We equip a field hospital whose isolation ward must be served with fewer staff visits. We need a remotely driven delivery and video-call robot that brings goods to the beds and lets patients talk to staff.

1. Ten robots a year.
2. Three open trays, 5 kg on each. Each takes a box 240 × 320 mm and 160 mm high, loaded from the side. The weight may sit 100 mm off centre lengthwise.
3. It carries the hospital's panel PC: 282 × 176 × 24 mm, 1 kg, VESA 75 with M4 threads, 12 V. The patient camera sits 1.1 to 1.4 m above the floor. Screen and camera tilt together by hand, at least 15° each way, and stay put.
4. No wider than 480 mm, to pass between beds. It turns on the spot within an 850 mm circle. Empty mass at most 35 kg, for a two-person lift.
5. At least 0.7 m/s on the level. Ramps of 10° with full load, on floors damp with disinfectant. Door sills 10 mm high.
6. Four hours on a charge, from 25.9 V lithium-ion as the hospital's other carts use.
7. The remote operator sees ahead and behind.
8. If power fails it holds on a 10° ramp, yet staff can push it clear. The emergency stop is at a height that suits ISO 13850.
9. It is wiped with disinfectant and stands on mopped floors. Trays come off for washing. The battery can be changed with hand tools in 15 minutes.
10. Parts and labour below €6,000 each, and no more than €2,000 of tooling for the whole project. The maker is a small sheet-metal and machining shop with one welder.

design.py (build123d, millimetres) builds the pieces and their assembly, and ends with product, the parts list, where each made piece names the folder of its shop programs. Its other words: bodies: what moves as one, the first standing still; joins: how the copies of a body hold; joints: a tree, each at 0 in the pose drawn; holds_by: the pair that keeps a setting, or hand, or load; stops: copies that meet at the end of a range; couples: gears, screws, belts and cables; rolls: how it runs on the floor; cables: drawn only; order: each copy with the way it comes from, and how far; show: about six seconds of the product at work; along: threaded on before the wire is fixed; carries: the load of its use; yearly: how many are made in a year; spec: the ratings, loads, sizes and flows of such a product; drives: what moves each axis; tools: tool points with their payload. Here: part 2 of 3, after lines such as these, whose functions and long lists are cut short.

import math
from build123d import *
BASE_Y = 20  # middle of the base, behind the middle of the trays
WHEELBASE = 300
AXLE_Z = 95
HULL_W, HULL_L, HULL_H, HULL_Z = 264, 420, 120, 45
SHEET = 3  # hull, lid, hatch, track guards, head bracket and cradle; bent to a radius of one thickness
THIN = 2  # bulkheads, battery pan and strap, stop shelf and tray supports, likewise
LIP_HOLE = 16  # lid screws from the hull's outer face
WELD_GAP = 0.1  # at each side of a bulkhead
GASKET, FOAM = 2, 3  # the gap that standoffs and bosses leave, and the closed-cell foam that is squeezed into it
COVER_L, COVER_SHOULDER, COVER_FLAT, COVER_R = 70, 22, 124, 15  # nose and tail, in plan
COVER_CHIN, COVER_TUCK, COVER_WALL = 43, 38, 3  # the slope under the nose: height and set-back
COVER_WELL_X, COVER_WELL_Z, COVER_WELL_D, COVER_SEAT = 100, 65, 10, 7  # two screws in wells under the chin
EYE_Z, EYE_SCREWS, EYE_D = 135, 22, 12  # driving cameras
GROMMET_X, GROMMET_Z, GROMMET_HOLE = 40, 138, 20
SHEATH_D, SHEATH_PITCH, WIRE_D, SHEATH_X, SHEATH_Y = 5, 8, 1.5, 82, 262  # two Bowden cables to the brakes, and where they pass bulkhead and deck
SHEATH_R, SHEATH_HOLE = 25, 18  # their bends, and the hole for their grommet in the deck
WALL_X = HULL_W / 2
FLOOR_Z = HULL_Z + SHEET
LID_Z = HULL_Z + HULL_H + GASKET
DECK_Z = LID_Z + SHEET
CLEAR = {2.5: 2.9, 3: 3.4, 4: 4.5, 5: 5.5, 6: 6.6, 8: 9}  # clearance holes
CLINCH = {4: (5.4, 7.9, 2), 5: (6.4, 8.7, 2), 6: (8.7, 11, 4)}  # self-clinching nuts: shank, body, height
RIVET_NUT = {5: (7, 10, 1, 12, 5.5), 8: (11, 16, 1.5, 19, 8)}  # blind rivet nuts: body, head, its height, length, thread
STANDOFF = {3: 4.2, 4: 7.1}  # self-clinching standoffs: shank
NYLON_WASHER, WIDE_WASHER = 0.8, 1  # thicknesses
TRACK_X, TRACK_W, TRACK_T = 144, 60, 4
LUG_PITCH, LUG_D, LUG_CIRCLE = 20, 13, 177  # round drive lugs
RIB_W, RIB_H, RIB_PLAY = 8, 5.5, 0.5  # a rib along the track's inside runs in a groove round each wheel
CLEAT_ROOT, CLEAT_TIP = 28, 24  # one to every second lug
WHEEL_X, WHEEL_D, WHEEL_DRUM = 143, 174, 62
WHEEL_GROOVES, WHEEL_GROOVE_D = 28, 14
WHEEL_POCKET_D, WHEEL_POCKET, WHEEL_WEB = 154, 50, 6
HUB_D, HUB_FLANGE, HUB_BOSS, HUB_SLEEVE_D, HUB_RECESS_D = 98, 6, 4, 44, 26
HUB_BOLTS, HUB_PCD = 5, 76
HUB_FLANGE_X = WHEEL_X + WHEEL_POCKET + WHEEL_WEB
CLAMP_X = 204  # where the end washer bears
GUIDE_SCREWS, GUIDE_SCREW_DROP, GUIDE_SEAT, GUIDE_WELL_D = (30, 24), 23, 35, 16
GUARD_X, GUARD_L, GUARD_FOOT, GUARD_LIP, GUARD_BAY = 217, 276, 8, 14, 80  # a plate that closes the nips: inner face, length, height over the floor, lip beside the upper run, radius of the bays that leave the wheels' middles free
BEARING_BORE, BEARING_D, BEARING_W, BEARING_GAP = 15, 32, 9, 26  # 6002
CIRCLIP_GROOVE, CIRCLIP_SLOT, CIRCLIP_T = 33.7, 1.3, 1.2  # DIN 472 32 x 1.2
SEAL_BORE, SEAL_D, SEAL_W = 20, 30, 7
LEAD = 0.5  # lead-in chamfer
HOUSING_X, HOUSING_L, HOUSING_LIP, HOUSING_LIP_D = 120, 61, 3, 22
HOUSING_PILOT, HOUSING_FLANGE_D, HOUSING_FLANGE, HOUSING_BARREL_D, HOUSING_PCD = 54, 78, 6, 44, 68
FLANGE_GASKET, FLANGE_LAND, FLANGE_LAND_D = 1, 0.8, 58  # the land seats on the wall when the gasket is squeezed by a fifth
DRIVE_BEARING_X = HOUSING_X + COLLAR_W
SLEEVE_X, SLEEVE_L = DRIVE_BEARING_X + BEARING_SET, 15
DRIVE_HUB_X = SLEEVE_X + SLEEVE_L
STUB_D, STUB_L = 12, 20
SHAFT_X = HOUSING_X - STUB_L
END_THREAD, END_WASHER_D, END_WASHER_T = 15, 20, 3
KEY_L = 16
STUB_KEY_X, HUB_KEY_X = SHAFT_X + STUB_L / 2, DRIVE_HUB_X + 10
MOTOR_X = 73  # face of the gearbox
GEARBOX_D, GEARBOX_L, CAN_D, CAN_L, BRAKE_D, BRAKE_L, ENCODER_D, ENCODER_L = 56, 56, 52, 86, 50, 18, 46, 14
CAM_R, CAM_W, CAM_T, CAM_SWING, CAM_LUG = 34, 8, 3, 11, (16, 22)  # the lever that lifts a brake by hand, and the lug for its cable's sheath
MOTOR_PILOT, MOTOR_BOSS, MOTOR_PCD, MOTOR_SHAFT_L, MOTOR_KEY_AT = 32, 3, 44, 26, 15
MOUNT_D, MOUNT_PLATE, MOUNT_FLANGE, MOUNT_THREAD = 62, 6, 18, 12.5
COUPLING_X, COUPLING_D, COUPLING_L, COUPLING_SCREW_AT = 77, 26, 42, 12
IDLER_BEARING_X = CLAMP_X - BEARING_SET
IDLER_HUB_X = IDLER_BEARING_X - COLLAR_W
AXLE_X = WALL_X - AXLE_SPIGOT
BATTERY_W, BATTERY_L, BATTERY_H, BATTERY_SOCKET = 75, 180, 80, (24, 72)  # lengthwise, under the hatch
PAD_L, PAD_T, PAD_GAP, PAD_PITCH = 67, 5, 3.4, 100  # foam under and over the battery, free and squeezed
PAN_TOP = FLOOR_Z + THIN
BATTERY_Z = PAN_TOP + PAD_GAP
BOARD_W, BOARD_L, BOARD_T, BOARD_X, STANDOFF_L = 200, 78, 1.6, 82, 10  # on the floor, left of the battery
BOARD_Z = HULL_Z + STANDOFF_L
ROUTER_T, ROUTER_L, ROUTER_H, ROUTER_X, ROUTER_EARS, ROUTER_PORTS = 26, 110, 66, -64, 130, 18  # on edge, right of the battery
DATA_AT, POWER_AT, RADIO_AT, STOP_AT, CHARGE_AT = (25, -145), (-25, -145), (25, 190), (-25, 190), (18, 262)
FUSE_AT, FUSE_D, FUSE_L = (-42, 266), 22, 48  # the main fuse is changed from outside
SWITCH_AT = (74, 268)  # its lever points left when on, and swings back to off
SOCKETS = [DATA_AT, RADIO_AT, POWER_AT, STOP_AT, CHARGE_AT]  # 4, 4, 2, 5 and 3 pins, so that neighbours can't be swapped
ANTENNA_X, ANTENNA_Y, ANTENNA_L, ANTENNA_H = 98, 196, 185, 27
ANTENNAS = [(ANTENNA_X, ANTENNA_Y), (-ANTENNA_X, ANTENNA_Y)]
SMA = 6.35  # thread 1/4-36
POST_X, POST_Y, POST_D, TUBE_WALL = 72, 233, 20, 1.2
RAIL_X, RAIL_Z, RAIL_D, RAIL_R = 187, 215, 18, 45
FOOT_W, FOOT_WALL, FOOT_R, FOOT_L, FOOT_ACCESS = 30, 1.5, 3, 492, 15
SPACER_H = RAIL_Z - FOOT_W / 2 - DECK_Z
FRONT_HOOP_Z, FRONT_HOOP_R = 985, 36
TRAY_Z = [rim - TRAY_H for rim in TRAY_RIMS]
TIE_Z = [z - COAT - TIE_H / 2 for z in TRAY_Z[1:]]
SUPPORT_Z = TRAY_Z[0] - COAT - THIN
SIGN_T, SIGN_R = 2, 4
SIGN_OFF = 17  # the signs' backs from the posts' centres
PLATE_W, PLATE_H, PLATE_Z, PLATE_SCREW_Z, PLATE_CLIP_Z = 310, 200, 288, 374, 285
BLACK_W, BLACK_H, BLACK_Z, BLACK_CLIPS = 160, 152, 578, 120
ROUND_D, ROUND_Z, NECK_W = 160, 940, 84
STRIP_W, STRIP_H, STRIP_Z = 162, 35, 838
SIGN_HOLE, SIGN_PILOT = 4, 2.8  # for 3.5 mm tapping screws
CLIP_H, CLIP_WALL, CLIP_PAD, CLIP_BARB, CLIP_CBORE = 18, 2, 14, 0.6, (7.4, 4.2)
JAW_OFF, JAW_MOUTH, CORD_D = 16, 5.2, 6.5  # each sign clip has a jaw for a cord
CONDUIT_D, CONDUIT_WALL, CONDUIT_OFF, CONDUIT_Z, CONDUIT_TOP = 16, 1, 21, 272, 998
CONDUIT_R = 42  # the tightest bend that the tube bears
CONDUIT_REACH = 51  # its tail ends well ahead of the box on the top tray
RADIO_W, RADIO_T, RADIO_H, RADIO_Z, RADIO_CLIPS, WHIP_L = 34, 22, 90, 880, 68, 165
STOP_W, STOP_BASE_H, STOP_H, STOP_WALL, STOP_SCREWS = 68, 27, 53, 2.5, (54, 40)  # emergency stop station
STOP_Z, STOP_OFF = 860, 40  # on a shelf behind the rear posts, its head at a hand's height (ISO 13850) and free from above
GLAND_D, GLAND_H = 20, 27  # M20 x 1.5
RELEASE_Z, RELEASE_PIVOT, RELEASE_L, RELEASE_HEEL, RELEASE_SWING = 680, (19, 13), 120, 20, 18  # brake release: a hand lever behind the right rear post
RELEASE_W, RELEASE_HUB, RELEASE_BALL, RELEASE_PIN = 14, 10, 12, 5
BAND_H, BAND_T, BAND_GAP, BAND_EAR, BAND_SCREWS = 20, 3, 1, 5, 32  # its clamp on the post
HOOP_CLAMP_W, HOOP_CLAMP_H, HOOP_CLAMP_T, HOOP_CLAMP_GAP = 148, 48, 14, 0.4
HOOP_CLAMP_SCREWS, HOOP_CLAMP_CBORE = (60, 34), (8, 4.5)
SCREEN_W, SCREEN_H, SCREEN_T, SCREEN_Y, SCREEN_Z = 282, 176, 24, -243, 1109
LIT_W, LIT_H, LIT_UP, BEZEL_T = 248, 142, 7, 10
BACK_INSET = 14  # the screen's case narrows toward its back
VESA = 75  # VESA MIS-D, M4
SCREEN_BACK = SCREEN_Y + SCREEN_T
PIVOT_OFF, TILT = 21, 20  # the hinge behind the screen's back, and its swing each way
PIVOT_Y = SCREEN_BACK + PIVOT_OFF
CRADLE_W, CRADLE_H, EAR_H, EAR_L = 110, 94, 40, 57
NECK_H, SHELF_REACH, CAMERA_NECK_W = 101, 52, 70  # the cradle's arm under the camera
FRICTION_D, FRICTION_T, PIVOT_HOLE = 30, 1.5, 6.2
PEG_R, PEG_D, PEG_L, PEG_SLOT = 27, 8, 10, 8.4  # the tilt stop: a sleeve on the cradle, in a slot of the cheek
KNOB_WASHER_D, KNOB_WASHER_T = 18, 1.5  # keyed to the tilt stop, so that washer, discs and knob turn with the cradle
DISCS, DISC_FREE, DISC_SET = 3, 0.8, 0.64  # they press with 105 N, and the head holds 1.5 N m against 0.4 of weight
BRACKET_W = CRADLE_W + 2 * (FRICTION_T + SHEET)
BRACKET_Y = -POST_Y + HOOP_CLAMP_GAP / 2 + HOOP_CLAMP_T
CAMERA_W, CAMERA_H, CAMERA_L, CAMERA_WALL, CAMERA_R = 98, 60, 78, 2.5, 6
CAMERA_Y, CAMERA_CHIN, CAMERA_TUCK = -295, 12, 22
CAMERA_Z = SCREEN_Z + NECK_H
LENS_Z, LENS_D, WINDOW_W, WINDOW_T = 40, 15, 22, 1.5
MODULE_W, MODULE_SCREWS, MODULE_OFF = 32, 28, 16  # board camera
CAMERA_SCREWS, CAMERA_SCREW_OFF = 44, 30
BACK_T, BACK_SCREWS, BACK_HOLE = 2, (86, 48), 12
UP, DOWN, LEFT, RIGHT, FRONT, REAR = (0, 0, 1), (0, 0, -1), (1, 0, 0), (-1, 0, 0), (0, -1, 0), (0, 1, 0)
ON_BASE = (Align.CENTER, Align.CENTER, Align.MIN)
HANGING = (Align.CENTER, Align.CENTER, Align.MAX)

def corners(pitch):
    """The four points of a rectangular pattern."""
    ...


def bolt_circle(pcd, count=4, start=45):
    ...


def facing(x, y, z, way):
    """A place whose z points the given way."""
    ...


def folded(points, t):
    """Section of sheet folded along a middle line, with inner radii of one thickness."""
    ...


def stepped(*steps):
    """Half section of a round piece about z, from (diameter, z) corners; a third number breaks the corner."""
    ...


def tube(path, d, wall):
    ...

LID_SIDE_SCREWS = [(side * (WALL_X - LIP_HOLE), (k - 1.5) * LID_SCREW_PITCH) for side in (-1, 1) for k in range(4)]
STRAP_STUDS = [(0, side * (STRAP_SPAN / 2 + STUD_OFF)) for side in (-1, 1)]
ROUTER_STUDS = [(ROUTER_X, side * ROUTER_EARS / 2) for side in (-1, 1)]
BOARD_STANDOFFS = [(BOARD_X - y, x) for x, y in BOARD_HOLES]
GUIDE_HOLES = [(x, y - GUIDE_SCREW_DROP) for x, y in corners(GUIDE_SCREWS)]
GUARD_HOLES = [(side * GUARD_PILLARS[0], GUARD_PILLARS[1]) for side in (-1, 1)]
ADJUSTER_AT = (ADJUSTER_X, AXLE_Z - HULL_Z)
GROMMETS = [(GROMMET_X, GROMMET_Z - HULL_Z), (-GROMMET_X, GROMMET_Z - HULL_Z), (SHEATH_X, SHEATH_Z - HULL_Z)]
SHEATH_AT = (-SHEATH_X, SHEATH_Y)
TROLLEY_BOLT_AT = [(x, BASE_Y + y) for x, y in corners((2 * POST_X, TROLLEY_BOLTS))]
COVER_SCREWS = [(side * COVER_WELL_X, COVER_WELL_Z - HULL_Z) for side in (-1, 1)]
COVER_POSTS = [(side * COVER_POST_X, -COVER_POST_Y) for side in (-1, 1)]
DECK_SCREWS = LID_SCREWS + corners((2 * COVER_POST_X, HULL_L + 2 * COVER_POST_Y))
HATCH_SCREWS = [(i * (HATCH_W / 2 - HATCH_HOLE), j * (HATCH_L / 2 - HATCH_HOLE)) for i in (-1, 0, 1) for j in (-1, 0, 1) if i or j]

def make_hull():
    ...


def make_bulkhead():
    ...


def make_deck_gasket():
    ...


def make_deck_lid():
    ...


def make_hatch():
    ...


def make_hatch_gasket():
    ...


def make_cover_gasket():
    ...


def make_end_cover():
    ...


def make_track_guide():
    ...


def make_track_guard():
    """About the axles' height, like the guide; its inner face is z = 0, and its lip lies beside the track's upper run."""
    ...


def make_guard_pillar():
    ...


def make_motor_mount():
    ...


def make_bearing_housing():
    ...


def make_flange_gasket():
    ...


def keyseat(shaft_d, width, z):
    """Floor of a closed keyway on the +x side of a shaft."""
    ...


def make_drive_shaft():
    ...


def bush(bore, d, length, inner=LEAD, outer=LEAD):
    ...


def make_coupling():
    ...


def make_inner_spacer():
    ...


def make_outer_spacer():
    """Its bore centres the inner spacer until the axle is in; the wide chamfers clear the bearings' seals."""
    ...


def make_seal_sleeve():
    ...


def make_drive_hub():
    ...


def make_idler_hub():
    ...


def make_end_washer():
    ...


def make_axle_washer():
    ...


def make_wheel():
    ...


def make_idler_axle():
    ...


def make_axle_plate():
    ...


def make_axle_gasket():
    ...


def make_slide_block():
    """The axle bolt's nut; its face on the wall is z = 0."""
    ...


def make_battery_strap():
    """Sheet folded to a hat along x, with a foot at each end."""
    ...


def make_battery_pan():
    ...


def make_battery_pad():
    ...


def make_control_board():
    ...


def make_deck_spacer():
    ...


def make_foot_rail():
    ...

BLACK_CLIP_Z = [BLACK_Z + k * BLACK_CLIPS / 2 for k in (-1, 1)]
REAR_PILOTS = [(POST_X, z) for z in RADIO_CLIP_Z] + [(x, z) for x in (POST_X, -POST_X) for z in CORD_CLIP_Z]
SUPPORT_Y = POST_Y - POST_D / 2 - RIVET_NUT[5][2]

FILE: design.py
def clip(with_conduit):
    """A C that snaps onto a post, with a pad for a sign at -y; beside it a ring for the conduit or a jaw for a cord."""
    r, throat = POST_D / 2, POST_D / 2 - CLIP_BARB
    lip = math.sqrt(r ** 2 - throat ** 2) + 0.5
    mouth = [(throat, 0), (throat, lip), (throat + 1.2, lip + 2), (r + 0.5, lip + 2), (r + 0.5, POST_D)]  # with its lead-in
    rings = [(0, POST_D), (CONDUIT_OFF, CONDUIT_D + 0.2) if with_conduit else (JAW_OFF, CORD_D + 0.1)]
    with BuildPart() as body:
        with BuildSketch():
            Rectangle(CLIP_PAD, SIGN_OFF, align=(Align.CENTER, Align.MAX))
            if with_conduit:
                Polygon((0, 0), (0, -SIGN_OFF), (CLIP_PAD / 2, -SIGN_OFF), (CONDUIT_OFF, -CONDUIT_D / 2 - 1), (CONDUIT_OFF, 0), align=None)  # web
            for x, d in rings:
                with Locations((x, 0)):
                    Circle(d / 2 + CLIP_WALL)
                    Circle(d / 2, mode=Mode.SUBTRACT)
            Polygon(*mouth, *[(-x, y) for x, y in mouth[::-1]], align=None, mode=Mode.SUBTRACT)
            if not with_conduit:
                with Locations((JAW_OFF, 0)):
                    Rectangle(CORD_D, JAW_MOUTH, align=(Align.MIN, Align.CENTER), mode=Mode.SUBTRACT)
        extrude(amount=CLIP_H / 2, both=True)
        with Locations(facing(0, -SIGN_OFF, 0, FRONT)):
            CounterBoreHole(SIGN_HOLE / 2, CLIP_CBORE[0] / 2, CLIP_CBORE[1], SIGN_OFF)
    return body.part


def make_sign_clip():
    return clip(False)


def make_conduit_clip():
    return clip(True)


def make_conduit():
    h = CONDUIT_TOP - CONDUIT_Z
    return tube(FilletPolyline((0, 0, 0), (0, 0, h), (0, CONDUIT_REACH, h), radius=CONDUIT_R), CONDUIT_D, CONDUIT_WALL)


def sign(w, h, screws=None):
    with BuildPart() as plate:
        with BuildSketch():
            RectangleRounded(w, h, SIGN_R)
            if screws:
                with Locations((POST_X, screws), (-POST_X, screws)):
                    Circle(SIGN_HOLE / 2, mode=Mode.SUBTRACT)
        extrude(amount=SIGN_T)
    return plate.part


def make_front_plate():
    return sign(PLATE_W, PLATE_H, PLATE_SCREW_Z - PLATE_Z)


def make_black_sign():
    return sign(BLACK_W, BLACK_H)


def make_name_strip():
    return sign(STRIP_W, STRIP_H)


def make_round_sign():
    with BuildPart() as disc:
        with BuildSketch() as outline:
            Circle(ROUND_D / 2)
            Rectangle(NECK_W, ROUND_Z - STRIP_Z - STRIP_H / 2 - 0.5, align=(Align.CENTER, Align.MAX))
            fillet(outline.vertices().filter_by(lambda v: v.Y < -1), 2)
            with GridLocations(2 * POST_X, 0, 2, 1):
                Circle(SIGN_HOLE / 2, mode=Mode.SUBTRACT)
        extrude(amount=SIGN_T)
    return disc.part


# Head


def make_hoop_clamp():
    """One of two halves; z = 0 is the parting face, and the hoop's top bar runs along x."""
    drop, lift = FRONT_HOOP_R + POST_D, HOOP_CLAMP_GAP / 2
    path = FilletPolyline((-POST_X, -drop, lift), (-POST_X, 0, lift), (POST_X, 0, lift), (POST_X, -drop, lift), radius=FRONT_HOOP_R)
    with BuildPart() as clamp:
        with BuildSketch():
            RectangleRounded(HOOP_CLAMP_W, HOOP_CLAMP_H, 4)
        extrude(amount=-HOOP_CLAMP_T)
        with BuildSketch(Plane(path @ 0, z_dir=path % 0)):
            Circle(POST_D / 2)
        sweep(path=path, mode=Mode.SUBTRACT)
        with Locations(*[facing(x, y, -HOOP_CLAMP_T, DOWN) for x, y in corners(HOOP_CLAMP_SCREWS)]):
            CounterBoreHole(CLEAR[4] / 2, HOOP_CLAMP_CBORE[0] / 2, HOOP_CLAMP_CBORE[1], HOOP_CLAMP_T)
    return clamp.part


def bracket_cheek():
    """The flat part of a cheek about the pivot: x toward the rear, y up. Its front edge clears the tilted screen."""
    root, low, high = BRACKET_Y + 2 * SHEET - PIVOT_Y, FRONT_HOOP_Z - HOOP_CLAMP_H / 2 - SCREEN_Z, FRONT_HOOP_Z + HOOP_CLAMP_H / 2 - SCREEN_Z
    swing = TILT - math.degrees((PEG_SLOT - PEG_D) / 2 / PEG_R)
    with BuildSketch() as cheek:
        Polygon((root, low), (28, low), (50, high), (42, 22), (-12, 22), (-17, 0), (18, high), (root, high), align=None)
        fillet(cheek.vertices().filter_by(lambda v: abs(v.X - root) > 0.1 and abs(v.X - 18) > 0.1), 12)
        fillet(cheek.vertices().sort_by_distance((18, high, 0))[0], 2)
        Circle(PIVOT_HOLE / 2, mode=Mode.SUBTRACT)
        SlotArc(CenterArc((0, 0), PEG_R, -swing, 2 * swing), PEG_SLOT, mode=Mode.SUBTRACT)
    return cheek.sketch


def make_head_bracket():
    x = (BRACKET_W - SHEET) / 2
    web = folded([(-x, 3 * SHEET), (-x, SHEET / 2), (x, SHEET / 2), (x, 3 * SHEET)], SHEET)
    cheek = Pos(PIVOT_Y - BRACKET_Y, SCREEN_Z - FRONT_HOOP_Z) * bracket_cheek()
    with BuildPart() as bracket:
        extrude(web, amount=HOOP_CLAMP_H / 2, both=True)
        for side in (-1, 1):
            extrude(Plane.YZ.offset(side * x) * cheek, amount=SHEET / 2, both=True)
        with Locations(*[facing(u, 0, v, FRONT) for u, v in corners(HOOP_CLAMP_SCREWS)]):
            Hole(CLINCH[4][0] / 2)
    return bracket.part


def make_cradle():
    """Origin on the screen's back, at the middle of the VESA holes."""
    x, t = (CRADLE_W - SHEET) / 2, SHEET / 2
    ears = folded([(-x, EAR_L), (-x, t), (x, t), (x, EAR_L)], SHEET)
    arm = folded([(t, 0), (t, NECK_H - t), (-SHELF_REACH, NECK_H - t)], SHEET)
    with BuildPart() as cradle:
        with BuildSketch(Plane.XZ):
            RectangleRounded(CRADLE_W - 4 * SHEET - 2, CRADLE_H, 5)
        extrude(amount=SHEET, dir=REAR)
        extrude(ears, amount=EAR_H / 2, both=True)
        extrude(Plane.YZ * arm, amount=CAMERA_NECK_W / 2, both=True)
        fillet(cradle.edges().filter_by(Axis.X).group_by(Axis.Y)[-1], 5)
        fillet(cradle.edges().filter_by(Axis.Z).group_by(Axis.Y)[0], 5)
        with Locations(*[facing(u, 0, v, FRONT) for u, v in corners((VESA, VESA))]):
            Hole(CLEAR[4] / 2)
        with Locations(facing(0, PIVOT_OFF, 0, LEFT)):
            Hole(CLINCH[6][0] / 2)
        with Locations(facing(0, PIVOT_OFF + PEG_R, 0, LEFT)):
            Hole(CLINCH[4][0] / 2)
        with Locations(*[(side * CAMERA_SCREWS / 2, -CAMERA_SCREW_OFF, NECK_H) for side in (-1, 1)]):
            Hole(CLEAR[4] / 2, SHEET)
    return cradle.part


def make_friction_washer():
    with BuildPart() as washer:
        with BuildSketch():
            Circle(FRICTION_D / 2)
            Circle(PIVOT_HOLE / 2, mode=Mode.SUBTRACT)
        extrude(amount=FRICTION_T)
    return washer.part


def make_knob_washer():
    with BuildPart() as washer:
        with BuildSketch():
            SlotCenterPoint((PEG_R / 2, 0), (0, 0), KNOB_WASHER_D)
            Circle(PIVOT_HOLE / 2, mode=Mode.SUBTRACT)
            with Locations((PEG_R, 0)):
                Circle(PEG_SLOT / 2, mode=Mode.SUBTRACT)
        extrude(amount=KNOB_WASHER_T)
    return washer.part


CAMERA_FOOT = SCREEN_BACK - CAMERA_SCREW_OFF - CAMERA_Y  # the fixing screws from the housing's front


def camera_body(inset):
    """The camera housing's outside or its room; front at y = 0, underside at z = 0."""
    chin = Plane.YZ * Polygon((inset, CAMERA_CHIN + inset * 0.6), (CAMERA_TUCK + inset * 0.3, inset), (CAMERA_L + inset, inset), (CAMERA_L + inset, CAMERA_H), (inset, CAMERA_H), align=None)
    with BuildPart() as body:
        with BuildSketch(Plane.XZ):
            with Locations((0, CAMERA_H / 2)):
                RectangleRounded(CAMERA_W - 2 * inset, CAMERA_H - 2 * inset, CAMERA_R - inset)
        extrude(amount=CAMERA_L + inset, dir=REAR)
        extrude(chin, amount=CAMERA_W, both=True, mode=Mode.INTERSECT)
        if not inset:
            fillet(body.faces().sort_by(Axis.Y)[0].edges(), 1.5)
    return body.part


def make_camera_housing():
    outside, room = camera_body(0), camera_body(CAMERA_WALL)
    with BuildPart() as housing:
        add(outside)
        add(room, mode=Mode.SUBTRACT)
        with Locations(*[facing(x, CAMERA_L, CAMERA_H / 2 + z, FRONT) for x, z in corners(BACK_SCREWS)]):  # bosses for the back
            Cylinder(4.5, 12, align=ON_BASE)
            Cylinder(2.3 / 2, 12, align=ON_BASE, mode=Mode.SUBTRACT)
        with Locations(*[facing(x, MODULE_OFF, LENS_Z + z, FRONT) for x, z in corners((MODULE_SCREWS, MODULE_SCREWS))]):  # bosses for the camera
            Cylinder(2.8, MODULE_OFF - 1, align=ON_BASE)
            Cylinder(1.7 / 2, 8, align=ON_BASE, mode=Mode.SUBTRACT)
        with Locations(*[(side * CAMERA_SCREWS / 2, CAMERA_FOOT, 0) for side in (-1, 1)]):  # M4 heat-set inserts
            Cylinder(5, 10, align=ON_BASE)
            Cylinder(5 / 2, 8, align=ON_BASE, mode=Mode.SUBTRACT)
        with BuildSketch(Plane.XZ):
            with Locations((0, LENS_Z)):
                RectangleRounded(WINDOW_W + 0.4, WINDOW_W + 0.4, 3)
        extrude(amount=WINDOW_T, dir=REAR, mode=Mode.SUBTRACT)
        with Locations(facing(0, 0, LENS_Z, FRONT)):
            Hole(LENS_D / 2, CAMERA_WALL + 1)
    return housing.part


def make_camera_back():
    with BuildPart() as back:
        with BuildSketch():
            RectangleRounded(CAMERA_W, CAMERA_H, CAMERA_R)
            Circle(BACK_HOLE / 2, mode=Mode.SUBTRACT)
            with Locations(*corners(BACK_SCREWS)):
                Circle(3.2 / 2, mode=Mode.SUBTRACT)
        extrude(amount=BACK_T)
    return back.part


def make_lens_window():
    with BuildPart() as window:
        with BuildSketch():
            RectangleRounded(WINDOW_W, WINDOW_W, 3)
        extrude(amount=WINDOW_T)
    return window.part


# Bought units


def make_track():
    """Long way along y, width along z; the lower run lies at +x."""
    land, back = WHEEL_D / 2, WHEEL_D / 2 + TRACK_T
    half = [Pos(0, k * LUG_PITCH - WHEELBASE / 2) for k in range(WHEELBASE // LUG_PITCH)]
    half += [Pos(0, WHEELBASE / 2) * Rot(0, 0, k * 360 / WHEEL_GROOVES) for k in range(WHEEL_GROOVES // 2)]
    stations = half + [Rot(0, 0, 180) * place for place in half]
    with BuildPart() as track:
        with BuildSketch():
            with Locations(*[place * Pos(LUG_CIRCLE / 2, 0) for place in stations]):
                Circle(LUG_D / 2)
            SlotCenterToCenter(WHEELBASE, WHEEL_D + 2, rotation=90, mode=Mode.INTERSECT)
            add(Face(SlotCenterToCenter(WHEELBASE, 2 * back, rotation=90, mode=Mode.PRIVATE).wire(), [SlotCenterToCenter(WHEELBASE, 2 * land, rotation=90, mode=Mode.PRIVATE).wire()]))
            with Locations(*stations[::2]):
                Polygon((land + 2, -CLEAT_ROOT / 2), (AXLE_Z, -CLEAT_TIP / 2), (AXLE_Z, CLEAT_TIP / 2), (land + 2, CLEAT_ROOT / 2), align=None)
        extrude(amount=TRACK_W)
        with BuildSketch(Plane.XY.offset(TRACK_W / 2)):
            SlotCenterToCenter(WHEELBASE, WHEEL_D + 2, rotation=90)
            SlotCenterToCenter(WHEELBASE, WHEEL_D - 2 * RIB_H, rotation=90, mode=Mode.SUBTRACT)
        extrude(amount=RIB_W / 2, both=True)
    return track.part


def make_gearbox():
    section = stepped((0, -GEARBOX_L), (GEARBOX_D, -GEARBOX_L, 1), (GEARBOX_D, 0, 1), (MOTOR_PILOT, 0), (MOTOR_PILOT, MOTOR_BOSS, LEAD), (STUB_D + 0.1, MOTOR_BOSS), (STUB_D + 0.1, -12), (0, -12))
    with BuildPart() as gearbox:
        revolve(section, Axis.Z)
        with Locations(*bolt_circle(MOTOR_PCD)):
            Cylinder(5 / 2, 10, align=HANGING, mode=Mode.SUBTRACT)
    return gearbox.part


def make_motor():
    tail = -GEARBOX_L - CAN_L
    section = stepped((0, tail), (CAN_D, tail, 2), (CAN_D, -GEARBOX_L), (0, -GEARBOX_L))
    with BuildPart() as motor:
        revolve(section, Axis.Z)
        with Locations((0, 0, tail + 14)):
            with PolarLocations(CAN_D / 2, 6, 30):
                Box(4, 9, 12, mode=Mode.SUBTRACT)  # vents
    return motor.part


BRAKE_AT = GEARBOX_L + CAN_L + BRAKE_L / 2


def cam_arm():
    """The arm of a brake's release cam; it points to -x, which is up."""
    with BuildSketch() as arm:
        SlotCenterPoint((-CAM_R / 2, 0), (0, 0), CAM_W)
    return arm.sketch


def make_brake():
    tail = -GEARBOX_L - CAN_L
    section = stepped((0, tail - BRAKE_L), (BRAKE_D, tail - BRAKE_L, 1), (BRAKE_D, tail), (0, tail))
    near, far = CAM_LUG
    room = [Rot(0, 0, -turn) * cam_arm() for turn in (0, CAM_SWING)]
    with BuildPart() as brake:
        revolve(section, Axis.Z)
        with BuildSketch(Plane.XY.offset(-BRAKE_AT)):
            add(room)
        extrude(amount=CAM_T / 2 + 0.2, both=True, mode=Mode.SUBTRACT)
        with Locations((0, near, -BRAKE_AT)):
            Box(CAM_R + SHEATH_D, far - near, 2 * SHEATH_D, align=(Align.MAX, Align.MIN, Align.CENTER))
        with Locations(facing(-CAM_R, far, -BRAKE_AT, REAR)):
            CounterBoreHole(WIRE_D, SHEATH_D / 2 + 0.1, (far - near) / 2, far - near)
    return brake.part


def make_brake_lever():
    """The cam and its return spring lie inside the brake and are left out"""
    arm = Plane.XY.offset(-BRAKE_AT) * cam_arm()
    with BuildPart() as lever:
        extrude(arm, amount=CAM_T / 2, both=True)
    return lever.part


def release_band():
    """Half of the hand lever's clamp, about the post's axis."""
    with BuildSketch() as band:
        Circle(POST_D / 2 + BAND_T)
        Rectangle(BAND_SCREWS + 10, BAND_GAP + 2 * BAND_EAR)
        Circle(POST_D / 2, mode=Mode.SUBTRACT)
        split(bisect_by=Plane.XZ.offset(-BAND_GAP / 2), keep=Keep.BOTTOM)
    return band.sketch


ANCHOR_Y, HEEL_Z = RELEASE_PIVOT[0] + RELEASE_HEEL, RELEASE_PIVOT[1] - RELEASE_HUB / 2


def make_release_body():
    """The blade's heel rests on its floor, and the sheaths end under it."""
    band, low = release_band(), -BAND_H / 2
    with BuildPart() as body:
        with BuildSketch(Plane.YZ) as side:
            Polygon((POST_D / 2 + 1, low), (ANCHOR_Y + 6, low), (ANCHOR_Y + 6, HEEL_Z), (RELEASE_PIVOT[0] + 4, HEEL_Z + RELEASE_HUB + 1), (POST_D / 2 + 1, HEEL_Z + RELEASE_HUB + 1), align=None)
            fillet(side.vertices().filter_by(lambda v: v.X > POST_D or v.Y > 0), 3)
        extrude(amount=RELEASE_W / 2 + BAND_T, both=True)
        with Locations((0, ANCHOR_Y / 2, HEEL_Z)):
            Box(RELEASE_W + 0.4, 2 * ANCHOR_Y, 2 * RELEASE_HUB, align=ON_BASE, mode=Mode.SUBTRACT)
        with Locations(facing(0, *RELEASE_PIVOT, LEFT)):
            Cylinder(RELEASE_PIN / 2, RELEASE_W + 2 * BAND_T + 2)
        extrude(band, amount=BAND_H / 2, both=True)
        with Locations(*[facing(side * SHEATH_PITCH / 2, ANCHOR_Y, low, DOWN) for side in (-1, 1)]):
            CounterBoreHole(WIRE_D, SHEATH_D / 2 + 0.1, BAND_H / 2, HEEL_Z - low)
        with Locations(*[facing(side * BAND_SCREWS / 2, 0, 0, FRONT) for side in (-1, 1)]):
            Hole(4 / 2, BAND_GAP + BAND_EAR)  # M4
    return body.part


def make_release_cap():
    band = Rot(0, 0, 180) * release_band()
    with BuildPart() as cap:
        extrude(band, amount=BAND_H / 2, both=True)
        with Locations(*[facing(side * BAND_SCREWS / 2, 0, 0, FRONT) for side in (-1, 1)]):
            Hole(CLEAR[4] / 2)
    return cap.part


def make_release_lever():
    """Squeezed, its ball meets the post and its heel has drawn both wires 6 mm."""
    lean = math.radians(RELEASE_SWING) - math.asin((RELEASE_PIVOT[0] - POST_D / 2 - RELEASE_BALL / 2) / RELEASE_L)
    tip = Vector(0, math.sin(lean), math.cos(lean)) * RELEASE_L + (0, *RELEASE_PIVOT)
    with BuildPart() as lever:
        with BuildSketch(Plane.YZ):
            SlotCenterPoint((RELEASE_PIVOT[0] + RELEASE_HEEL / 2, RELEASE_PIVOT[1]), RELEASE_PIVOT, RELEASE_HUB)
        extrude(amount=RELEASE_W / 2, both=True)
        with BuildSketch(Plane((0, *RELEASE_PIVOT), x_dir=LEFT, z_dir=tip - (0, *RELEASE_PIVOT))):
            RectangleRounded(RELEASE_BALL - 2, RELEASE_BALL / 2, 2)
        extrude(amount=RELEASE_L)
        with Locations(tip):
            Sphere(RELEASE_BALL / 2)
        with Locations(facing(0, *RELEASE_PIVOT, LEFT)):
            Hole(RELEASE_PIN / 2 + 0.05)
    return lever.part


def make_encoder():
    tail = -GEARBOX_L - CAN_L - BRAKE_L
    section = stepped((0, tail - ENCODER_L), (ENCODER_D, tail - ENCODER_L, 2), (ENCODER_D, tail), (0, tail))
    with BuildPart() as encoder:
        revolve(section, Axis.Z)
    return encoder.part


def make_motor_shaft():
    section = stepped((0, -12), (STUB_D - 0.02, -12), (STUB_D - 0.02, MOTOR_SHAFT_L, LEAD), (0, MOTOR_SHAFT_L))
    with BuildPart() as shaft:
        revolve(section, Axis.Z)
        with BuildSketch(keyseat(STUB_D, 4, MOTOR_KEY_AT)):
            SlotOverall(KEY_L, 4)
        extrude(amount=4, mode=Mode.SUBTRACT)
    return shaft.part


def make_bearing_inner():
    return bush(BEARING_BORE, 20.4, BEARING_W, LEAD, 0.1)


def make_bearing_outer():
    return bush(20.8, BEARING_D, BEARING_W, 0.1, 0.3)


def make_shaft_seal():
    d = SEAL_BORE
    section = stepped((d + 3, 0), (SEAL_D, 0, 0.4), (SEAL_D, SEAL_W, 0.4), (SEAL_D - 2, SEAL_W), (SEAL_D - 2, 2), (d + 4, 2), (d + 4.5, SEAL_W - 0.5), (d + 3, SEAL_W - 0.5), (d, 5), (d + 2.8, 2))
    with BuildPart() as seal:
        revolve(section, Axis.Z)
    return seal.part


def make_circlip():
    with BuildPart() as ring:
        with BuildSketch():
            Circle(CIRCLIP_GROOVE / 2)
            with Locations((0, -0.6)):
                Circle(CIRCLIP_GROOVE / 2 - 2.6, mode=Mode.SUBTRACT)
            with Locations((5.6, -12.8), (-5.6, -12.8)):
                Circle(2.6)
                Circle(2.5 / 2, mode=Mode.SUBTRACT)  # for the pliers
            Rectangle(6.6, CIRCLIP_GROOVE, align=(Align.CENTER, Align.MAX), mode=Mode.SUBTRACT)
        extrude(amount=CIRCLIP_T)
    return ring.part


def make_key(width):
    with BuildPart() as key:
        with BuildSketch():
            SlotOverall(KEY_L, width)
        extrude(amount=width)
    return key.part


def make_battery():
    with BuildPart() as battery:
        Box(BATTERY_W, BATTERY_L, BATTERY_H, align=ON_BASE)
        fillet(battery.edges(), 4)
        with Locations((0, 0, BATTERY_H)):
            Box(BATTERY_W - 10, 20, 2, align=ON_BASE)  # webbing handle, lying flat
            with Locations(BATTERY_SOCKET):
                Box(10, 22, 6, align=ON_BASE)  # one socket for load and charge
    return battery.part


def make_router():
    with BuildPart() as router:
        Box(ROUTER_T, ROUTER_L, ROUTER_H, align=ON_BASE)
        fillet(router.edges().filter_by(Axis.Z), 3)
        with BuildSketch():
            RectangleRounded(ROUTER_T - 6, ROUTER_EARS + 14, 3)
            with GridLocations(0, ROUTER_EARS, 1, 2):
                Circle(CLEAR[4] / 2, mode=Mode.SUBTRACT)
        extrude(amount=THIN)
        with Locations((0, 0, ROUTER_H)):
            with GridLocations(0, ROUTER_PORTS, 1, 3):
                Box(9, 12, 4, mode=Mode.SUBTRACT)  # network sockets
    return router.part


def make_fuse_holder():
    """Its collar stands on z = 0, under the screw cap."""
    section = stepped((0, -FUSE_L), (FUSE_D - 4, -FUSE_L, 1), (FUSE_D - 4, -13), (FUSE_D, -13), (FUSE_D, 0), (FUSE_D + 6, 0), (FUSE_D + 6, 4, 1), (FUSE_D, 4), (FUSE_D, 18, 1.5), (0, 18))
    with BuildPart() as holder:
        revolve(section, Axis.Z)
    return holder.part


def make_fuse_nut():
    with BuildPart() as nut:
        with BuildSketch():
            Circle(29 / 2)
            with PolarLocations(29 / 2, 12):
                Circle(1.45, mode=Mode.SUBTRACT)
            Circle(FUSE_D / 2, mode=Mode.SUBTRACT)
        extrude(amount=-6)
    return nut.part


def make_driving_camera():
    with BuildPart() as camera:
        Box(30, 30, 18, align=HANGING)
        Cylinder(EYE_D / 2, COVER_WALL + 1, align=ON_BASE)
        with Locations(*corners((EYE_SCREWS, EYE_SCREWS))):
            Cylinder(2.5 / 2, 6, align=HANGING, mode=Mode.SUBTRACT)
    return camera.part


def make_head_camera():
    with BuildPart() as camera:
        Box(MODULE_W, MODULE_W, 1.6, align=HANGING)
        with Locations(*corners((MODULE_SCREWS, MODULE_SCREWS))):
            Hole(2.4 / 2)
        Box(16, 16, 6, align=ON_BASE)
        Cylinder(LENS_D / 2 - 0.5, MODULE_OFF - WINDOW_T - 0.5, align=ON_BASE)
    return camera.part


def make_screen_case():
    """Back at z = 0, face toward +z."""
    with BuildPart() as case:
        with BuildSketch():
            RectangleRounded(SCREEN_W - 3 * BACK_INSET, SCREEN_H - 2 * BACK_INSET, 10)
        with BuildSketch(Plane.XY.offset(SCREEN_T - BEZEL_T)):
            RectangleRounded(SCREEN_W, SCREEN_H, 4)
        loft()
        extrude(case.faces().sort_by(Axis.Z)[-1], amount=BEZEL_T)
        with Locations((0, LIT_UP, SCREEN_T)):
            Box(LIT_W + 2.4, LIT_H + 2.4, 2, align=HANGING, mode=Mode.SUBTRACT)
        with Locations(*corners((VESA, VESA))):
            Cylinder(4 / 2, 8, align=ON_BASE, mode=Mode.SUBTRACT)
        with Locations((90, 30), (-90, 30)):
            with GridLocations(0, 5, 1, 7):
                Box(36, 2, 1.5, align=ON_BASE, mode=Mode.SUBTRACT)  # speaker slots
    return case.part


def make_screen_glass():
    with BuildPart() as glass:
        with Locations((0, LIT_UP, SCREEN_T - 2)):
            Box(LIT_W, LIT_H, 1.5, align=ON_BASE)
    return glass.part


def make_radio():
    with BuildPart() as radio:
        Box(RADIO_W, RADIO_T, RADIO_H, align=(Align.CENTER, Align.MIN, Align.CENTER))
        fillet(radio.edges(), 3)
        with Locations((8, RADIO_T / 2, -RADIO_H / 2)):
            Cylinder(6, 25, align=HANGING)
            Cone(3.5, 5, WHIP_L, align=HANGING)
    return radio.part


def make_antenna():
    path = FilletPolyline((0, 0, 12), (0, 0, ANTENNA_H), (0, -ANTENNA_L, ANTENNA_H), radius=10)
    with BuildPart() as antenna:
        with Locations((0, 0, 12)):
            Cylinder(6.5, 9, align=HANGING)
        Cylinder(SMA / 2, 8, align=ON_BASE, mode=Mode.SUBTRACT)
        with BuildSketch(Plane.XY.offset(12)):
            Circle(5)
        sweep(path=path)
        with Locations(facing(0, -ANTENNA_L, ANTENNA_H, FRONT)):
            Cylinder(6.5, 14)
    return antenna.part


def make_antenna_socket():
    """The panel's back lies on z = 0."""
    section = stepped((0, -8), (4, -8), (4, -2), (9, -2), (9, 0), (SMA, 0), (SMA, 11, 0.3), (0, 11))
    with BuildPart() as socket:
        revolve(section, Axis.Z)
    return socket.part


def make_socket(pins):
    """GX16 panel socket; the panel's back lies on z = 0."""
    section = stepped((0, -7.5), (16, -7.5), (16, -2.5), (19, -2.5), (19, 0), (16, 0), (16, 11.5, 0.4), (13.2, 11.5), (13.2, 1), (0, 1))
    with BuildPart() as socket:
        revolve(section, Axis.Z)
        with Locations((0, 6.6, 1)):
            Box(2.2, 1.2, 11, align=ON_BASE, mode=Mode.SUBTRACT)  # keyway
        with Locations(*[(x, y, -7.5) for x, y in bolt_circle(7.6, pins)]):
            Cylinder(0.75, 4.5, align=HANGING)  # solder cups
    return socket.part


def make_plug():
    section = stepped((0, 1), (12.9, 1), (12.9, 11.5), (16, 11.5), (16, 5.5), (19, 5.5, LEAD), (19, 15, LEAD), (17, 15), (17, 30), (12, 34), (12, 40, LEAD), (0, 40))
    with BuildPart() as plug:
        revolve(section, Axis.Z)
    return plug.part


def make_socket_cap():
    section = stepped((0, 11.5), (16, 11.5), (16, 5.5), (19, 5.5, LEAD), (19, 14, 1), (0, 14))
    with BuildPart() as cap:
        revolve(section, Axis.Z)
    return cap.part


def make_stop_base():
    with BuildPart() as base:
        with BuildSketch():
            RectangleRounded(STOP_W, STOP_W, 5)
        extrude(amount=STOP_BASE_H)
        offset(amount=-STOP_WALL, openings=base.faces().sort_by(Axis.Z)[-1])
        with Locations(*corners(STOP_SCREWS)):
            Hole(CLEAR[4] / 2)
        with Locations(facing(-STOP_W / 2, 0, STOP_BASE_H / 2, RIGHT)):
            Hole(GLAND_D / 2, STOP_WALL)
    return base.part


def make_stop_lid():
    with BuildPart() as lid:
        with BuildSketch(Plane.XY.offset(STOP_BASE_H)):
            RectangleRounded(STOP_W, STOP_W, 5)
        extrude(amount=STOP_H - STOP_BASE_H)
        offset(amount=-STOP_WALL, openings=lid.faces().sort_by(Axis.Z)[0])
        fillet(lid.edges().group_by(Axis.Z)[-1], 2)
        with Locations((0, 0, STOP_H)):
            Hole(22.2 / 2)
            with GridLocations(STOP_W - 13, STOP_W - 13, 2, 2):
                Hole(3, 1.5)  # sunk lid screws
    return lid.part


def make_stop_body():
    """Its collar stands on z = 0; the fixing ring and both contact blocks hang under the lid."""
    with BuildPart() as body:
        Cylinder(29.5 / 2, 11, align=ON_BASE)
        fillet(body.edges().group_by(Axis.Z)[-1], 1.2)
        Cylinder(22 / 2, STOP_WALL, align=HANGING)
        with Locations((0, 0, -STOP_WALL)):
            Box(29.5, 29.5, STOP_H - 10, align=HANGING)
        with Locations((0, 0, 11)):
            Hole(9.2, 6)  # the head's stem slides here
    return body.part


def make_stop_head():
    with BuildPart() as head:
        with Locations((0, 0, 20)):
            Cylinder(20, 19, align=ON_BASE)
        fillet(head.edges().group_by(Axis.Z)[-1], 9.5)
        fillet(head.edges().group_by(Axis.Z)[0], 1.5)
        with Locations((0, 0, 10.2)):
            Cylinder(9, 10, align=ON_BASE)
    return head.part


def make_gland():
    """Body, seal and dome nut in one, closed on its cord"""
    section = stepped((12, -8), (GLAND_D, -8, LEAD), (GLAND_D, 0), (21, 0), (21, GLAND_H, 4), (CORD_D, GLAND_H), (CORD_D, 12), (12, 12))
    with BuildPart() as gland:
        with BuildSketch(Plane.XY, Plane.XY.offset(12)):
            RegularPolygon(24 / 2, 6, major_radius=False)
            Circle(GLAND_D / 2, mode=Mode.SUBTRACT)
        extrude(amount=6.5)
        revolve(section, Axis.Z)
    return gland.part


def make_switch_body():
    """The panel's back lies on z = 0."""
    section = stepped((0, -32), (24, -32, 1), (24, 0), (16, 0), (16, 12, LEAD), (6, 12), (6, 24, LEAD), (0, 24))
    with BuildPart() as body:
        revolve(section, Axis.Z)
    return body.part


def make_switch_knob():
    with BuildPart() as knob:
        with Locations((0, 0, 12)):
            Cylinder(6, 32, align=ON_BASE)
            Cylinder(5.95 / 2, 13, align=ON_BASE, mode=Mode.SUBTRACT)  # the lever comes off for the panel nut
        with BuildSketch(Plane.XY.offset(42)):
            SlotCenterPoint((11, 0), (0, 0), 14)
        extrude(amount=12)
        fillet(knob.edges().group_by(Axis.Z)[-1], 3)
    return knob.part


def make_star_knob():
    with BuildPart() as knob:
        with BuildSketch(Plane.XY.offset(10)) as star:
            Circle(16)
            with PolarLocations(18, 7):
                Circle(4.8, mode=Mode.SUBTRACT)
            fillet(star.vertices(), 2)
        extrude(amount=11)
        Cylinder(6, 10, align=ON_BASE)
        Cylinder(6 / 2, 16, align=HANGING)
    return knob.part


def make_disc_spring():
    section = stepped((12.5, 0), (12.5, 0.35), (6.2, DISC_FREE), (6.2, DISC_FREE - 0.35))
    with BuildPart() as disc:
        revolve(section, Axis.Z)
    return disc.part


def make_tube_plug():
    rib = FOOT_W - 2 * FOOT_WALL + 0.08  # the ribs are wider and fold over in the tube
    with BuildPart() as plug:
        with BuildSketch():
            RectangleRounded(FOOT_W, FOOT_W, 4)
        extrude(amount=4)
        fillet(plug.edges().group_by(Axis.Z)[-1], 1.6)
        with BuildSketch():
            RectangleRounded(rib - 2.4, rib - 2.4, 1.3)
        extrude(amount=-13)
        with BuildSketch(*[Plane.XY.offset(-2.8 * k) for k in range(1, 5)]):
            RectangleRounded(rib, rib, 2.5)
        extrude(amount=0.9)
        with BuildSketch():
            RectangleRounded(rib - 5.6, rib - 5.6, 0.5)
        extrude(amount=-13, mode=Mode.SUBTRACT)
    return plug.part

def make_grommet(hole, bore, panel, lip=2.5):
    back = hole + 2 * lip
    section = stepped((bore, 2, 0.4), (hole + 5, 2, 0.8), (hole + 5, 0), (hole, 0), (hole, -panel), (back, -panel), (back, -panel - 2, 0.8), (bore, -panel - 2, 0.4))
    with BuildPart() as grommet:
        revolve(section, Axis.Z)
    return grommet.part


def make_sheath_grommet():
    ring = make_grommet(SHEATH_HOLE, SHEATH_HOLE - 3, SHEET, 1)
    with BuildPart() as grommet:
        add(ring)
        Cylinder(SHEATH_HOLE / 2 - 1, SHEET, align=HANGING)
        with GridLocations(SHEATH_PITCH, 0, 2, 1):
            Hole(SHEATH_D / 2)
    return grommet.part


# Fasteners


def make_screw(kind, d, length):
    """Cap, button or pan head; the head stands on z = 0."""
    head, high = {"cap": {4: (7, 4), 5: (8.5, 5), 6: (10, 6), 8: (13, 8)}, "button": {2.5: (4.7, 1.4), 3: (5.7, 1.65), 4: (7.6, 2.2), 5: (9.5, 2.75), 6: (10.5, 3.3)},
                  "pan": {2.2: (4.2, 1.8), 2.9: (5.5, 2.4), 3: (5.6, 2.4), 3.5: (6.6, 2.9)}}[kind][d]
    with BuildPart() as screw:
        with BuildSketch(Plane.XZ):
            with BuildLine():
                shank = Polyline((head * 0.28, high), (0, high), (0, -length), (d * 0.38, -length), (d / 2, d * 0.12 - length), (d / 2, 0), (head / 2, 0), (head / 2, high * {"cap": 0.9, "button": 0.15, "pan": 0.5}[kind]))
                if kind == "cap":
                    Polyline(shank @ 1, (head * 0.45, high), shank @ 0)
                else:
                    RadiusArc(shank @ 1, shank @ 0, -head * 0.6)
            make_face()
        revolve(axis=Axis.Z)
        with BuildSketch(Plane.XY.offset(high)):
            if kind == "pan":
                Rectangle(d * 0.9, d * 0.2)
                Rectangle(d * 0.2, d * 0.9)
            else:
                RegularPolygon(d * (0.4 if kind == "cap" else 0.31), 6, major_radius=False)
        extrude(amount=-high * 0.55, mode=Mode.SUBTRACT)
    return screw.part


def make_hex_bolt(d, length, flats, high):
    with BuildPart() as bolt:
        with BuildSketch():
            RegularPolygon(flats / 2, 6, major_radius=False)
        extrude(amount=high)
        Cylinder(d / 2, length, align=HANGING)
    return bolt.part


def make_nut(d, flats, high, flange=0):
    with BuildPart() as nut:
        with BuildSketch():
            RegularPolygon(flats / 2, 6, major_radius=False)
        extrude(amount=high)
        if flange:
            Cylinder(flange / 2, 1, align=ON_BASE)
        Hole(d / 2)
    return nut.part


def make_lock_nut(d, flats, hexagon, high):
    blank = make_nut(d, flats, hexagon)
    with BuildPart() as nut:
        add(blank)
        Cylinder(0.47 * flats, high, align=ON_BASE)
        Hole(d / 2)
    return nut.part


def make_ring(bore, d, high):
    with BuildPart() as ring:
        Cylinder(d / 2, high, align=ON_BASE)
        Hole(bore / 2)
    return ring.part


def make_pin(d, length):
    with BuildPart() as pin:
        Cylinder(d / 2, length, align=ON_BASE)
    return pin.part


def make_set_screw(d, length):
    with BuildPart() as screw:
        Cylinder(d / 2, length, align=HANGING)
        chamfer(screw.edges().sort_by(Axis.Z)[0], 0.12 * d)
        with BuildSketch():
            RegularPolygon(d / 4, 6, major_radius=False)
        extrude(amount=-0.4 * length, mode=Mode.SUBTRACT)
    return screw.part


def make_insert(d, length):
    with BuildPart() as insert:
        Cylinder((d + 1) / 2, length, align=HANGING)
        Hole(d / 2)
    return insert.part


def make_clinch_nut(d):
    shank, body, high = CLINCH[d]
    with BuildPart() as nut:
        Cylinder(body / 2, high, align=ON_BASE)
        Cylinder(shank / 2, 0.9, align=HANGING)
        Hole(d / 2)
    return nut.part


def make_rivet_nut(d):
    # As sold: setting folds the neck to a collar behind the sheet and draws the thread up
    body, head, high, length, tapped = RIVET_NUT[d]
    neck = 1.12 * d
    section = stepped((neck, high), (head, high), (head, 0), (body, 0), (body, -length, 0.4), (d, -length), (d, tapped - length), (neck, tapped - length))
    with BuildPart() as nut:
        revolve(section, Axis.Z)
    return nut.part


def make_conduit_bush():
    bore = CONDUIT_D - 2 * CONDUIT_WALL - 0.2
    section = stepped((10, 2, 0.8), (CONDUIT_D, 2, LEAD), (CONDUIT_D, 0), (bore, 0), (bore, -8, LEAD), (11, -8))
    with BuildPart() as bushing:
        revolve(section, Axis.Z)
    return bushing.part


# Places

SIDES = [Pos(0, BASE_Y) * Rot(0, 0, turn) for turn in (0, 180)]  # left, right
DRIVES = [side * Pos(0, WHEELBASE / 2, AXLE_Z) * Rot(0, 90, 0) for side in SIDES]  # z points outward along the axle
IDLERS = [side * Pos(0, -WHEELBASE / 2, AXLE_Z) * Rot(0, 90, 0) for side in SIDES]
MIDWAY = [side * Pos(0, 0, AXLE_Z) * Rot(0, 90, 0) for side in SIDES]
ENDS = [side * Pos(0, -HULL_L / 2, HULL_Z) for side in SIDES]  # nose, tail
EYES = [end * Pos(0, COVER_WALL - COVER_L, EYE_Z - HULL_Z) * Rot(90, 0, 0) for end in ENDS]
SUPPORTS = [Rot(0, 0, turn) * Pos(0, -SUPPORT_Y, SUPPORT_Z) for turn in (0, 180)]
TRAYS, TIES = [Pos(0, 0, z) for z in TRAY_Z], [Pos(0, 0, z) for z in TIE_Z]
RELEASE = Pos(-POST_X, POST_Y, RELEASE_Z)
BEARINGS = [axle * Pos(0, 0, x + k * (BEARING_W + BEARING_GAP)) for axles, x in ((DRIVES, DRIVE_BEARING_X), (IDLERS, IDLER_BEARING_X)) for axle in axles for k in (0, 1)]
FLIP, STAND = Rot(180, 0, 0), Rot(90, 0, 0)
BULKHEADS = [end * STAND for end in ENDS]  # z points out of the hull
FRONT_CLIPS = [(-POST_X, PLATE_CLIP_Z), (-POST_X, STRIP_Z)] + [(x, z) for z in (PLATE_SCREW_Z, ROUND_Z, *BLACK_CLIP_Z) for x in (-POST_X, POST_X)]
CLIPS = [Pos(x, -POST_Y, z) * Rot(0, 180 if x > 0 else 0, 0) for x, z in FRONT_CLIPS] + [Pos(x, POST_Y, z) * (Rot(0, 0, 180) if x > 0 else FLIP) for x, z in REAR_PILOTS]  # jaws inward
HATCH_Z = DECK_Z + GASKET
SCREEN = Pos(0, SCREEN_BACK, SCREEN_Z)
CAMERA = Pos(0, CAMERA_Y, CAMERA_Z)
GUIDES = [side * Plane((0, 0, AXLE_Z), x_dir=REAR, z_dir=LEFT).location for side in SIDES]
STOP_Y = POST_Y + POST_D / 2 + WELD_GAP + STOP_OFF
STOP = Pos(0, STOP_Y, STOP_Z)
PIVOTS = [Plane((0, PIVOT_Y, SCREEN_Z), x_dir=REAR, z_dir=way).location for way in (LEFT, RIGHT)]
DISC_X = BRACKET_W / 2 + KNOB_WASHER_T
DISC_STACK = [Pos(0, 0, (k + 0.5) * DISC_SET) * Rot(180 * k, 0, 0) * Pos(0, 0, -DISC_FREE / 2) for k in range(DISCS)]  # in series; drawn at their free height
HEAD_STOPS = [facing(0, PIVOT_Y + PEG_R, SCREEN_Z, way) for way in (LEFT, RIGHT)]


def at(piece, places, z=0, pattern=((0, 0),), turn=Location()):
    """Copies at each place, moved along its z and repeated over a pattern."""
    return [place * Pos(x, y, z) * turn * piece for place in places for x, y in pattern]


if __name__ == "__main__":
    world = [Location()]
    nut_m4, nylon_washer, standoff = make_clinch_nut(4), make_ring(4.3, 9, NYLON_WASHER), make_ring(4, STANDOFF[4], SHEET + GASKET)
    assembly = Compound(children=[
        Pos(0, BASE_Y, HULL_Z) * make_hull(),  # Hull-1
        *at(make_bulkhead(), ENDS),  # Bulkhead
        *at(standoff, SIDES[:1], HULL_Z + HULL_H - SHEET, LID_SIDE_SCREWS),  # Lid standoff
        *at(make_ring(4, STANDOFF[4], THIN + GASKET), ENDS, HULL_H - THIN, [(0, LIP_HOLE)]),  # Bulkhead standoff
        *at(nut_m4, BULKHEADS, -THIN, COVER_SCREWS, FLIP),  # Cover nut
        *at(make_clinch_nut(5), GUIDES, WALL_X - SHEET, GUIDE_HOLES, FLIP),  # Guide nut
        *at(make_pin(4, 12), SIDES[:1], HULL_Z, STRAP_STUDS + ROUTER_STUDS),  # Floor stud
        *at(make_grommet(GROMMET_HOLE, 15, THIN), BULKHEADS, 0, GROMMETS),  # Grommet
        *at(make_end_cover(), ENDS),  # End cover
        *at(make_cover_gasket(), BULKHEADS),  # Cover gasket
        *at(make_insert(4, 6), ENDS, HULL_H + GASKET, COVER_POSTS),  # Cover insert
        *at(nylon_washer, BULKHEADS, COVER_SEAT, COVER_SCREWS),  # Cover washer
        *at(make_screw("button", 4, 12), BULKHEADS, COVER_SEAT + NYLON_WASHER, COVER_SCREWS),  # Cover screw
        *at(make_driving_camera(), EYES),  # Driving camera
        *at(make_screw("button", 2.5, 8), EYES, COVER_WALL, corners((EYE_SCREWS, EYE_SCREWS))),  # Driving camera screw
        *at(make_track_guide(), GUIDES, WALL_X),  # Track guide
        *at(make_ring(5.3, 15, WIDE_WASHER), GUIDES, WALL_X + GUIDE_SEAT, GUIDE_HOLES),  # Guide washer
        *at(make_screw("cap", 5, 45), GUIDES, WALL_X + GUIDE_SEAT + WIDE_WASHER, GUIDE_HOLES),  # Guide screw
        *at(make_guard_pillar(), GUIDES, WALL_X, GUARD_HOLES),  # Guard pillar
        *at(make_screw("button", 5, 16), GUIDES, WALL_X - SHEET, GUARD_HOLES, FLIP),  # Pillar screw
        *at(make_track_guard(), GUIDES, GUARD_X),  # Track guard
        *at(make_screw("button", 5, 16), GUIDES, GUARD_X + SHEET, GUARD_HOLES),  # Guard screw
        *at(make_ring(6.4, 12, 2 * NYLON_WASHER), BULKHEADS, 0, [ADJUSTER_AT]),  # Adjuster washer
        *at(make_screw("cap", 6, 45), BULKHEADS, 2 * NYLON_WASHER, [ADJUSTER_AT]),  # Adjusting screw
        *at(make_slide_block(), IDLERS, WALL_X - SHEET),  # Slide block
        *at(make_idler_axle(), IDLERS, AXLE_X),  # Idler axle
        *at(make_axle_plate(), IDLERS, WALL_X),  # Axle plate
        *at(make_axle_gasket(), IDLERS, WALL_X),  # Axle gasket
        *at(make_axle_washer(), IDLERS, CLAMP_X),  # Axle washer
        *at(make_hex_bolt(8, 90, 13, 5.3), IDLERS, CLAMP_X + END_WASHER_T),  # Axle bolt
        *at(make_gearbox(), DRIVES, MOTOR_X),  # Gearbox
        *at(make_motor(), DRIVES, MOTOR_X),  # Motor
        *at(make_brake(), DRIVES, MOTOR_X),  # Brake
        *at(make_brake_lever(), DRIVES, MOTOR_X),  # Brake lever
        *at(make_encoder(), DRIVES, MOTOR_X),  # Encoder
        *at(make_motor_shaft(), DRIVES, MOTOR_X),  # Gearbox shaft
        *at(make_key(4), [axle * keyseat(STUB_D, 4, x).location for axle in DRIVES for x in (MOTOR_X + MOTOR_KEY_AT, STUB_KEY_X)]),  # Coupling key
        *at(make_coupling(), DRIVES, COUPLING_X),  # Coupling
        *at(make_set_screw(5, 6), DRIVES, COUPLING_X + COUPLING_SCREW_AT, [(0, STUB_D / 2 + 6)], Rot(-90, 0, 0)),  # Set screw
        *at(make_motor_mount(), DRIVES, MOTOR_X),  # Motor mount
        *at(make_screw("cap", 5, 14), DRIVES, MOTOR_X + MOUNT_PLATE, bolt_circle(MOTOR_PCD)),  # Motor screw
        *at(make_bearing_housing(), DRIVES, HOUSING_X),  # Bearing housing
        *at(make_flange_gasket(), DRIVES, WALL_X),  # Flange gasket
        *at(make_screw("cap", 5, 20), DRIVES, WALL_X + FLANGE_LAND + HOUSING_FLANGE, bolt_circle(HOUSING_PCD)),  # Housing screw
        *at(make_shaft_seal(), DRIVES, HOUSING_X + HOUSING_L - HOUSING_LIP, turn=FLIP),  # Shaft seal
        *at(make_bearing_inner(), BEARINGS),  # Bearing inner ring
        *at(make_bearing_outer(), BEARINGS),  # Bearing outer ring
        *at(make_inner_spacer(), BEARINGS[::2], BEARING_W),  # Inner spacer
        *at(make_outer_spacer(), BEARINGS[::2], BEARING_W),  # Outer spacer
        *at(make_circlip(), BEARINGS[::2], -CIRCLIP_T),  # Circlip
        *at(make_drive_shaft(), DRIVES, SHAFT_X),  # Drive shaft
        *at(make_seal_sleeve(), DRIVES, SLEEVE_X),  # Seal sleeve
        *at(make_key(5), [axle * keyseat(BEARING_BORE, 5, HUB_KEY_X).location for axle in DRIVES]),  # Hub key
        *at(make_drive_hub(), DRIVES, DRIVE_HUB_X),  # Drive hub
        *at(make_idler_hub(), IDLERS, IDLER_HUB_X),  # Idler hub
        *at(make_wheel(), DRIVES + IDLERS, WHEEL_X),  # Wheel
        *at(make_screw("button", 5, 20), DRIVES + IDLERS, HUB_FLANGE_X + HUB_FLANGE, bolt_circle(HUB_PCD, HUB_BOLTS, 0)),  # Wheel screw
        *at(make_nut(5, 8, 7.1, 11.8), DRIVES + IDLERS, WHEEL_X + WHEEL_POCKET, bolt_circle(HUB_PCD, HUB_BOLTS, 0), FLIP),  # Wheel nut
        *at(make_end_washer(), DRIVES, CLAMP_X),  # End washer
        *at(make_screw("button", 6, 16), DRIVES, CLAMP_X + END_WASHER_T),  # End screw
        *at(make_track(), MIDWAY, TRACK_X),  # Track
        *at(make_ring(3, STANDOFF[3], STANDOFF_L), SIDES[:1], HULL_Z, BOARD_STANDOFFS),  # Standoff
        Pos(BOARD_X, BASE_Y, BOARD_Z) * Rot(0, 0, 90) * make_control_board(),  # Control board-1
        *at(make_screw("pan", 3, 6), SIDES[:1], BOARD_Z + BOARD_T, BOARD_STANDOFFS),  # Board screw
        Pos(ROUTER_X, BASE_Y, FLOOR_Z) * make_router(),  # Router-1
        Pos(0, BASE_Y, FLOOR_Z) * make_battery_pan(),  # Battery pan-1
        *[Pos(0, BASE_Y + side * PAD_PITCH / 2, z) * Rot(0, 0, turn) * make_battery_pad() for z, turn in ((PAN_TOP, 90), (BATTERY_Z + BATTERY_H + PAD_GAP - PAD_T, 0)) for side in (-1, 1)],  # Battery pad
        Pos(0, BASE_Y, BATTERY_Z) * make_battery(),  # Battery-1
        Pos(0, BASE_Y, PAN_TOP) * Rot(0, 0, 90) * make_battery_strap(),  # Battery strap-1
        *at(make_nut(4, 7, 4.6, 10), [Pos(x, BASE_Y + y, z) for studs, z in ((STRAP_STUDS, PAN_TOP), (ROUTER_STUDS, FLOOR_Z)) for x, y in studs], THIN),  # Stud nut
        Pos(0, BASE_Y, HULL_Z + HULL_H) * make_deck_gasket(),  # Deck gasket-1
        Pos(0, BASE_Y, LID_Z) * make_deck_lid(),  # Deck lid-1
        *at(nylon_washer, SIDES[:1], DECK_Z, DECK_SCREWS),  # Lid washer
        *at(make_screw("button", 4, 8), SIDES[:1], DECK_Z + NYLON_WASHER, DECK_SCREWS),  # Lid screw
        *at(standoff, SIDES[:1], LID_Z, HATCH_SCREWS),  # Hatch standoff
        Pos(0, BASE_Y, DECK_Z) * make_hatch_gasket(),  # Hatch gasket-1
        Pos(0, BASE_Y, HATCH_Z) * make_hatch(),  # Hatch-1
        *at(nylon_washer, SIDES[:1], HATCH_Z + SHEET, HATCH_SCREWS),  # Hatch washer
        *at(make_screw("button", 4, 8), SIDES[:1], HATCH_Z + SHEET + NYLON_WASHER, HATCH_SCREWS),  # Hatch screw
        *at(make_rivet_nut(8), world, DECK_Z, TROLLEY_BOLT_AT),  # Rivet nut
        *at(make_socket(4), world, LID_Z, [DATA_AT, RADIO_AT]),  # Deck socket
        Pos(*POWER_AT, LID_Z) * make_socket(2),  # Power socket-1
        Pos(*STOP_AT, LID_Z) * make_socket(5),  # Stop socket-1
        Pos(*CHARGE_AT, LID_Z) * make_socket(3),  # Charge socket-1
        *at(make_nut(16, 18, 2), world, DECK_Z, SOCKETS + [SWITCH_AT]),  # Panel nut
        *at(make_plug(), world, LID_Z, [DATA_AT, RADIO_AT]),  # Deck plug
        Pos(*POWER_AT, LID_Z) * make_plug(),  # Power plug-1
        Pos(*STOP_AT, LID_Z) * make_plug(),  # Stop plug-1
        Pos(*CHARGE_AT, LID_Z) * make_socket_cap(),  # Socket cap-1
        Pos(*FUSE_AT, DECK_Z) * make_fuse_holder(),  # Fuse holder-1
        Pos(*FUSE_AT, LID_Z) * make_fuse_nut(),  # Fuse nut-1
        Pos(*SWITCH_AT, LID_Z) * make_switch_body(),  # Main switch-1
        Pos(*SWITCH_AT, LID_Z) * make_switch_knob(),  # Main switch knob-1
        Pos(*SHEATH_AT, DECK_Z) * make_sheath_grommet(),  # Sheath grommet-1
        *at(make_antenna_socket(), world, LID_Z, ANTENNAS),  # Antenna socket
        *at(make_nut(SMA, 8, 2), world, DECK_Z, ANTENNAS),  # Antenna nut
        *at(make_antenna(), world, DECK_Z, ANTENNAS),  # Antenna
        *at(make_deck_spacer(), world, DECK_Z, TROLLEY_BOLT_AT),  # Deck spacer
        *at(make_screw("cap", 8, 50), world, DECK_Z + SPACER_H + FOOT_WALL, TROLLEY_BOLT_AT),  # Trolley bolt
        *at(make_foot_rail(), world, RAIL_Z, [(POST_X, 0), (-POST_X, 0)]),  # Foot rail
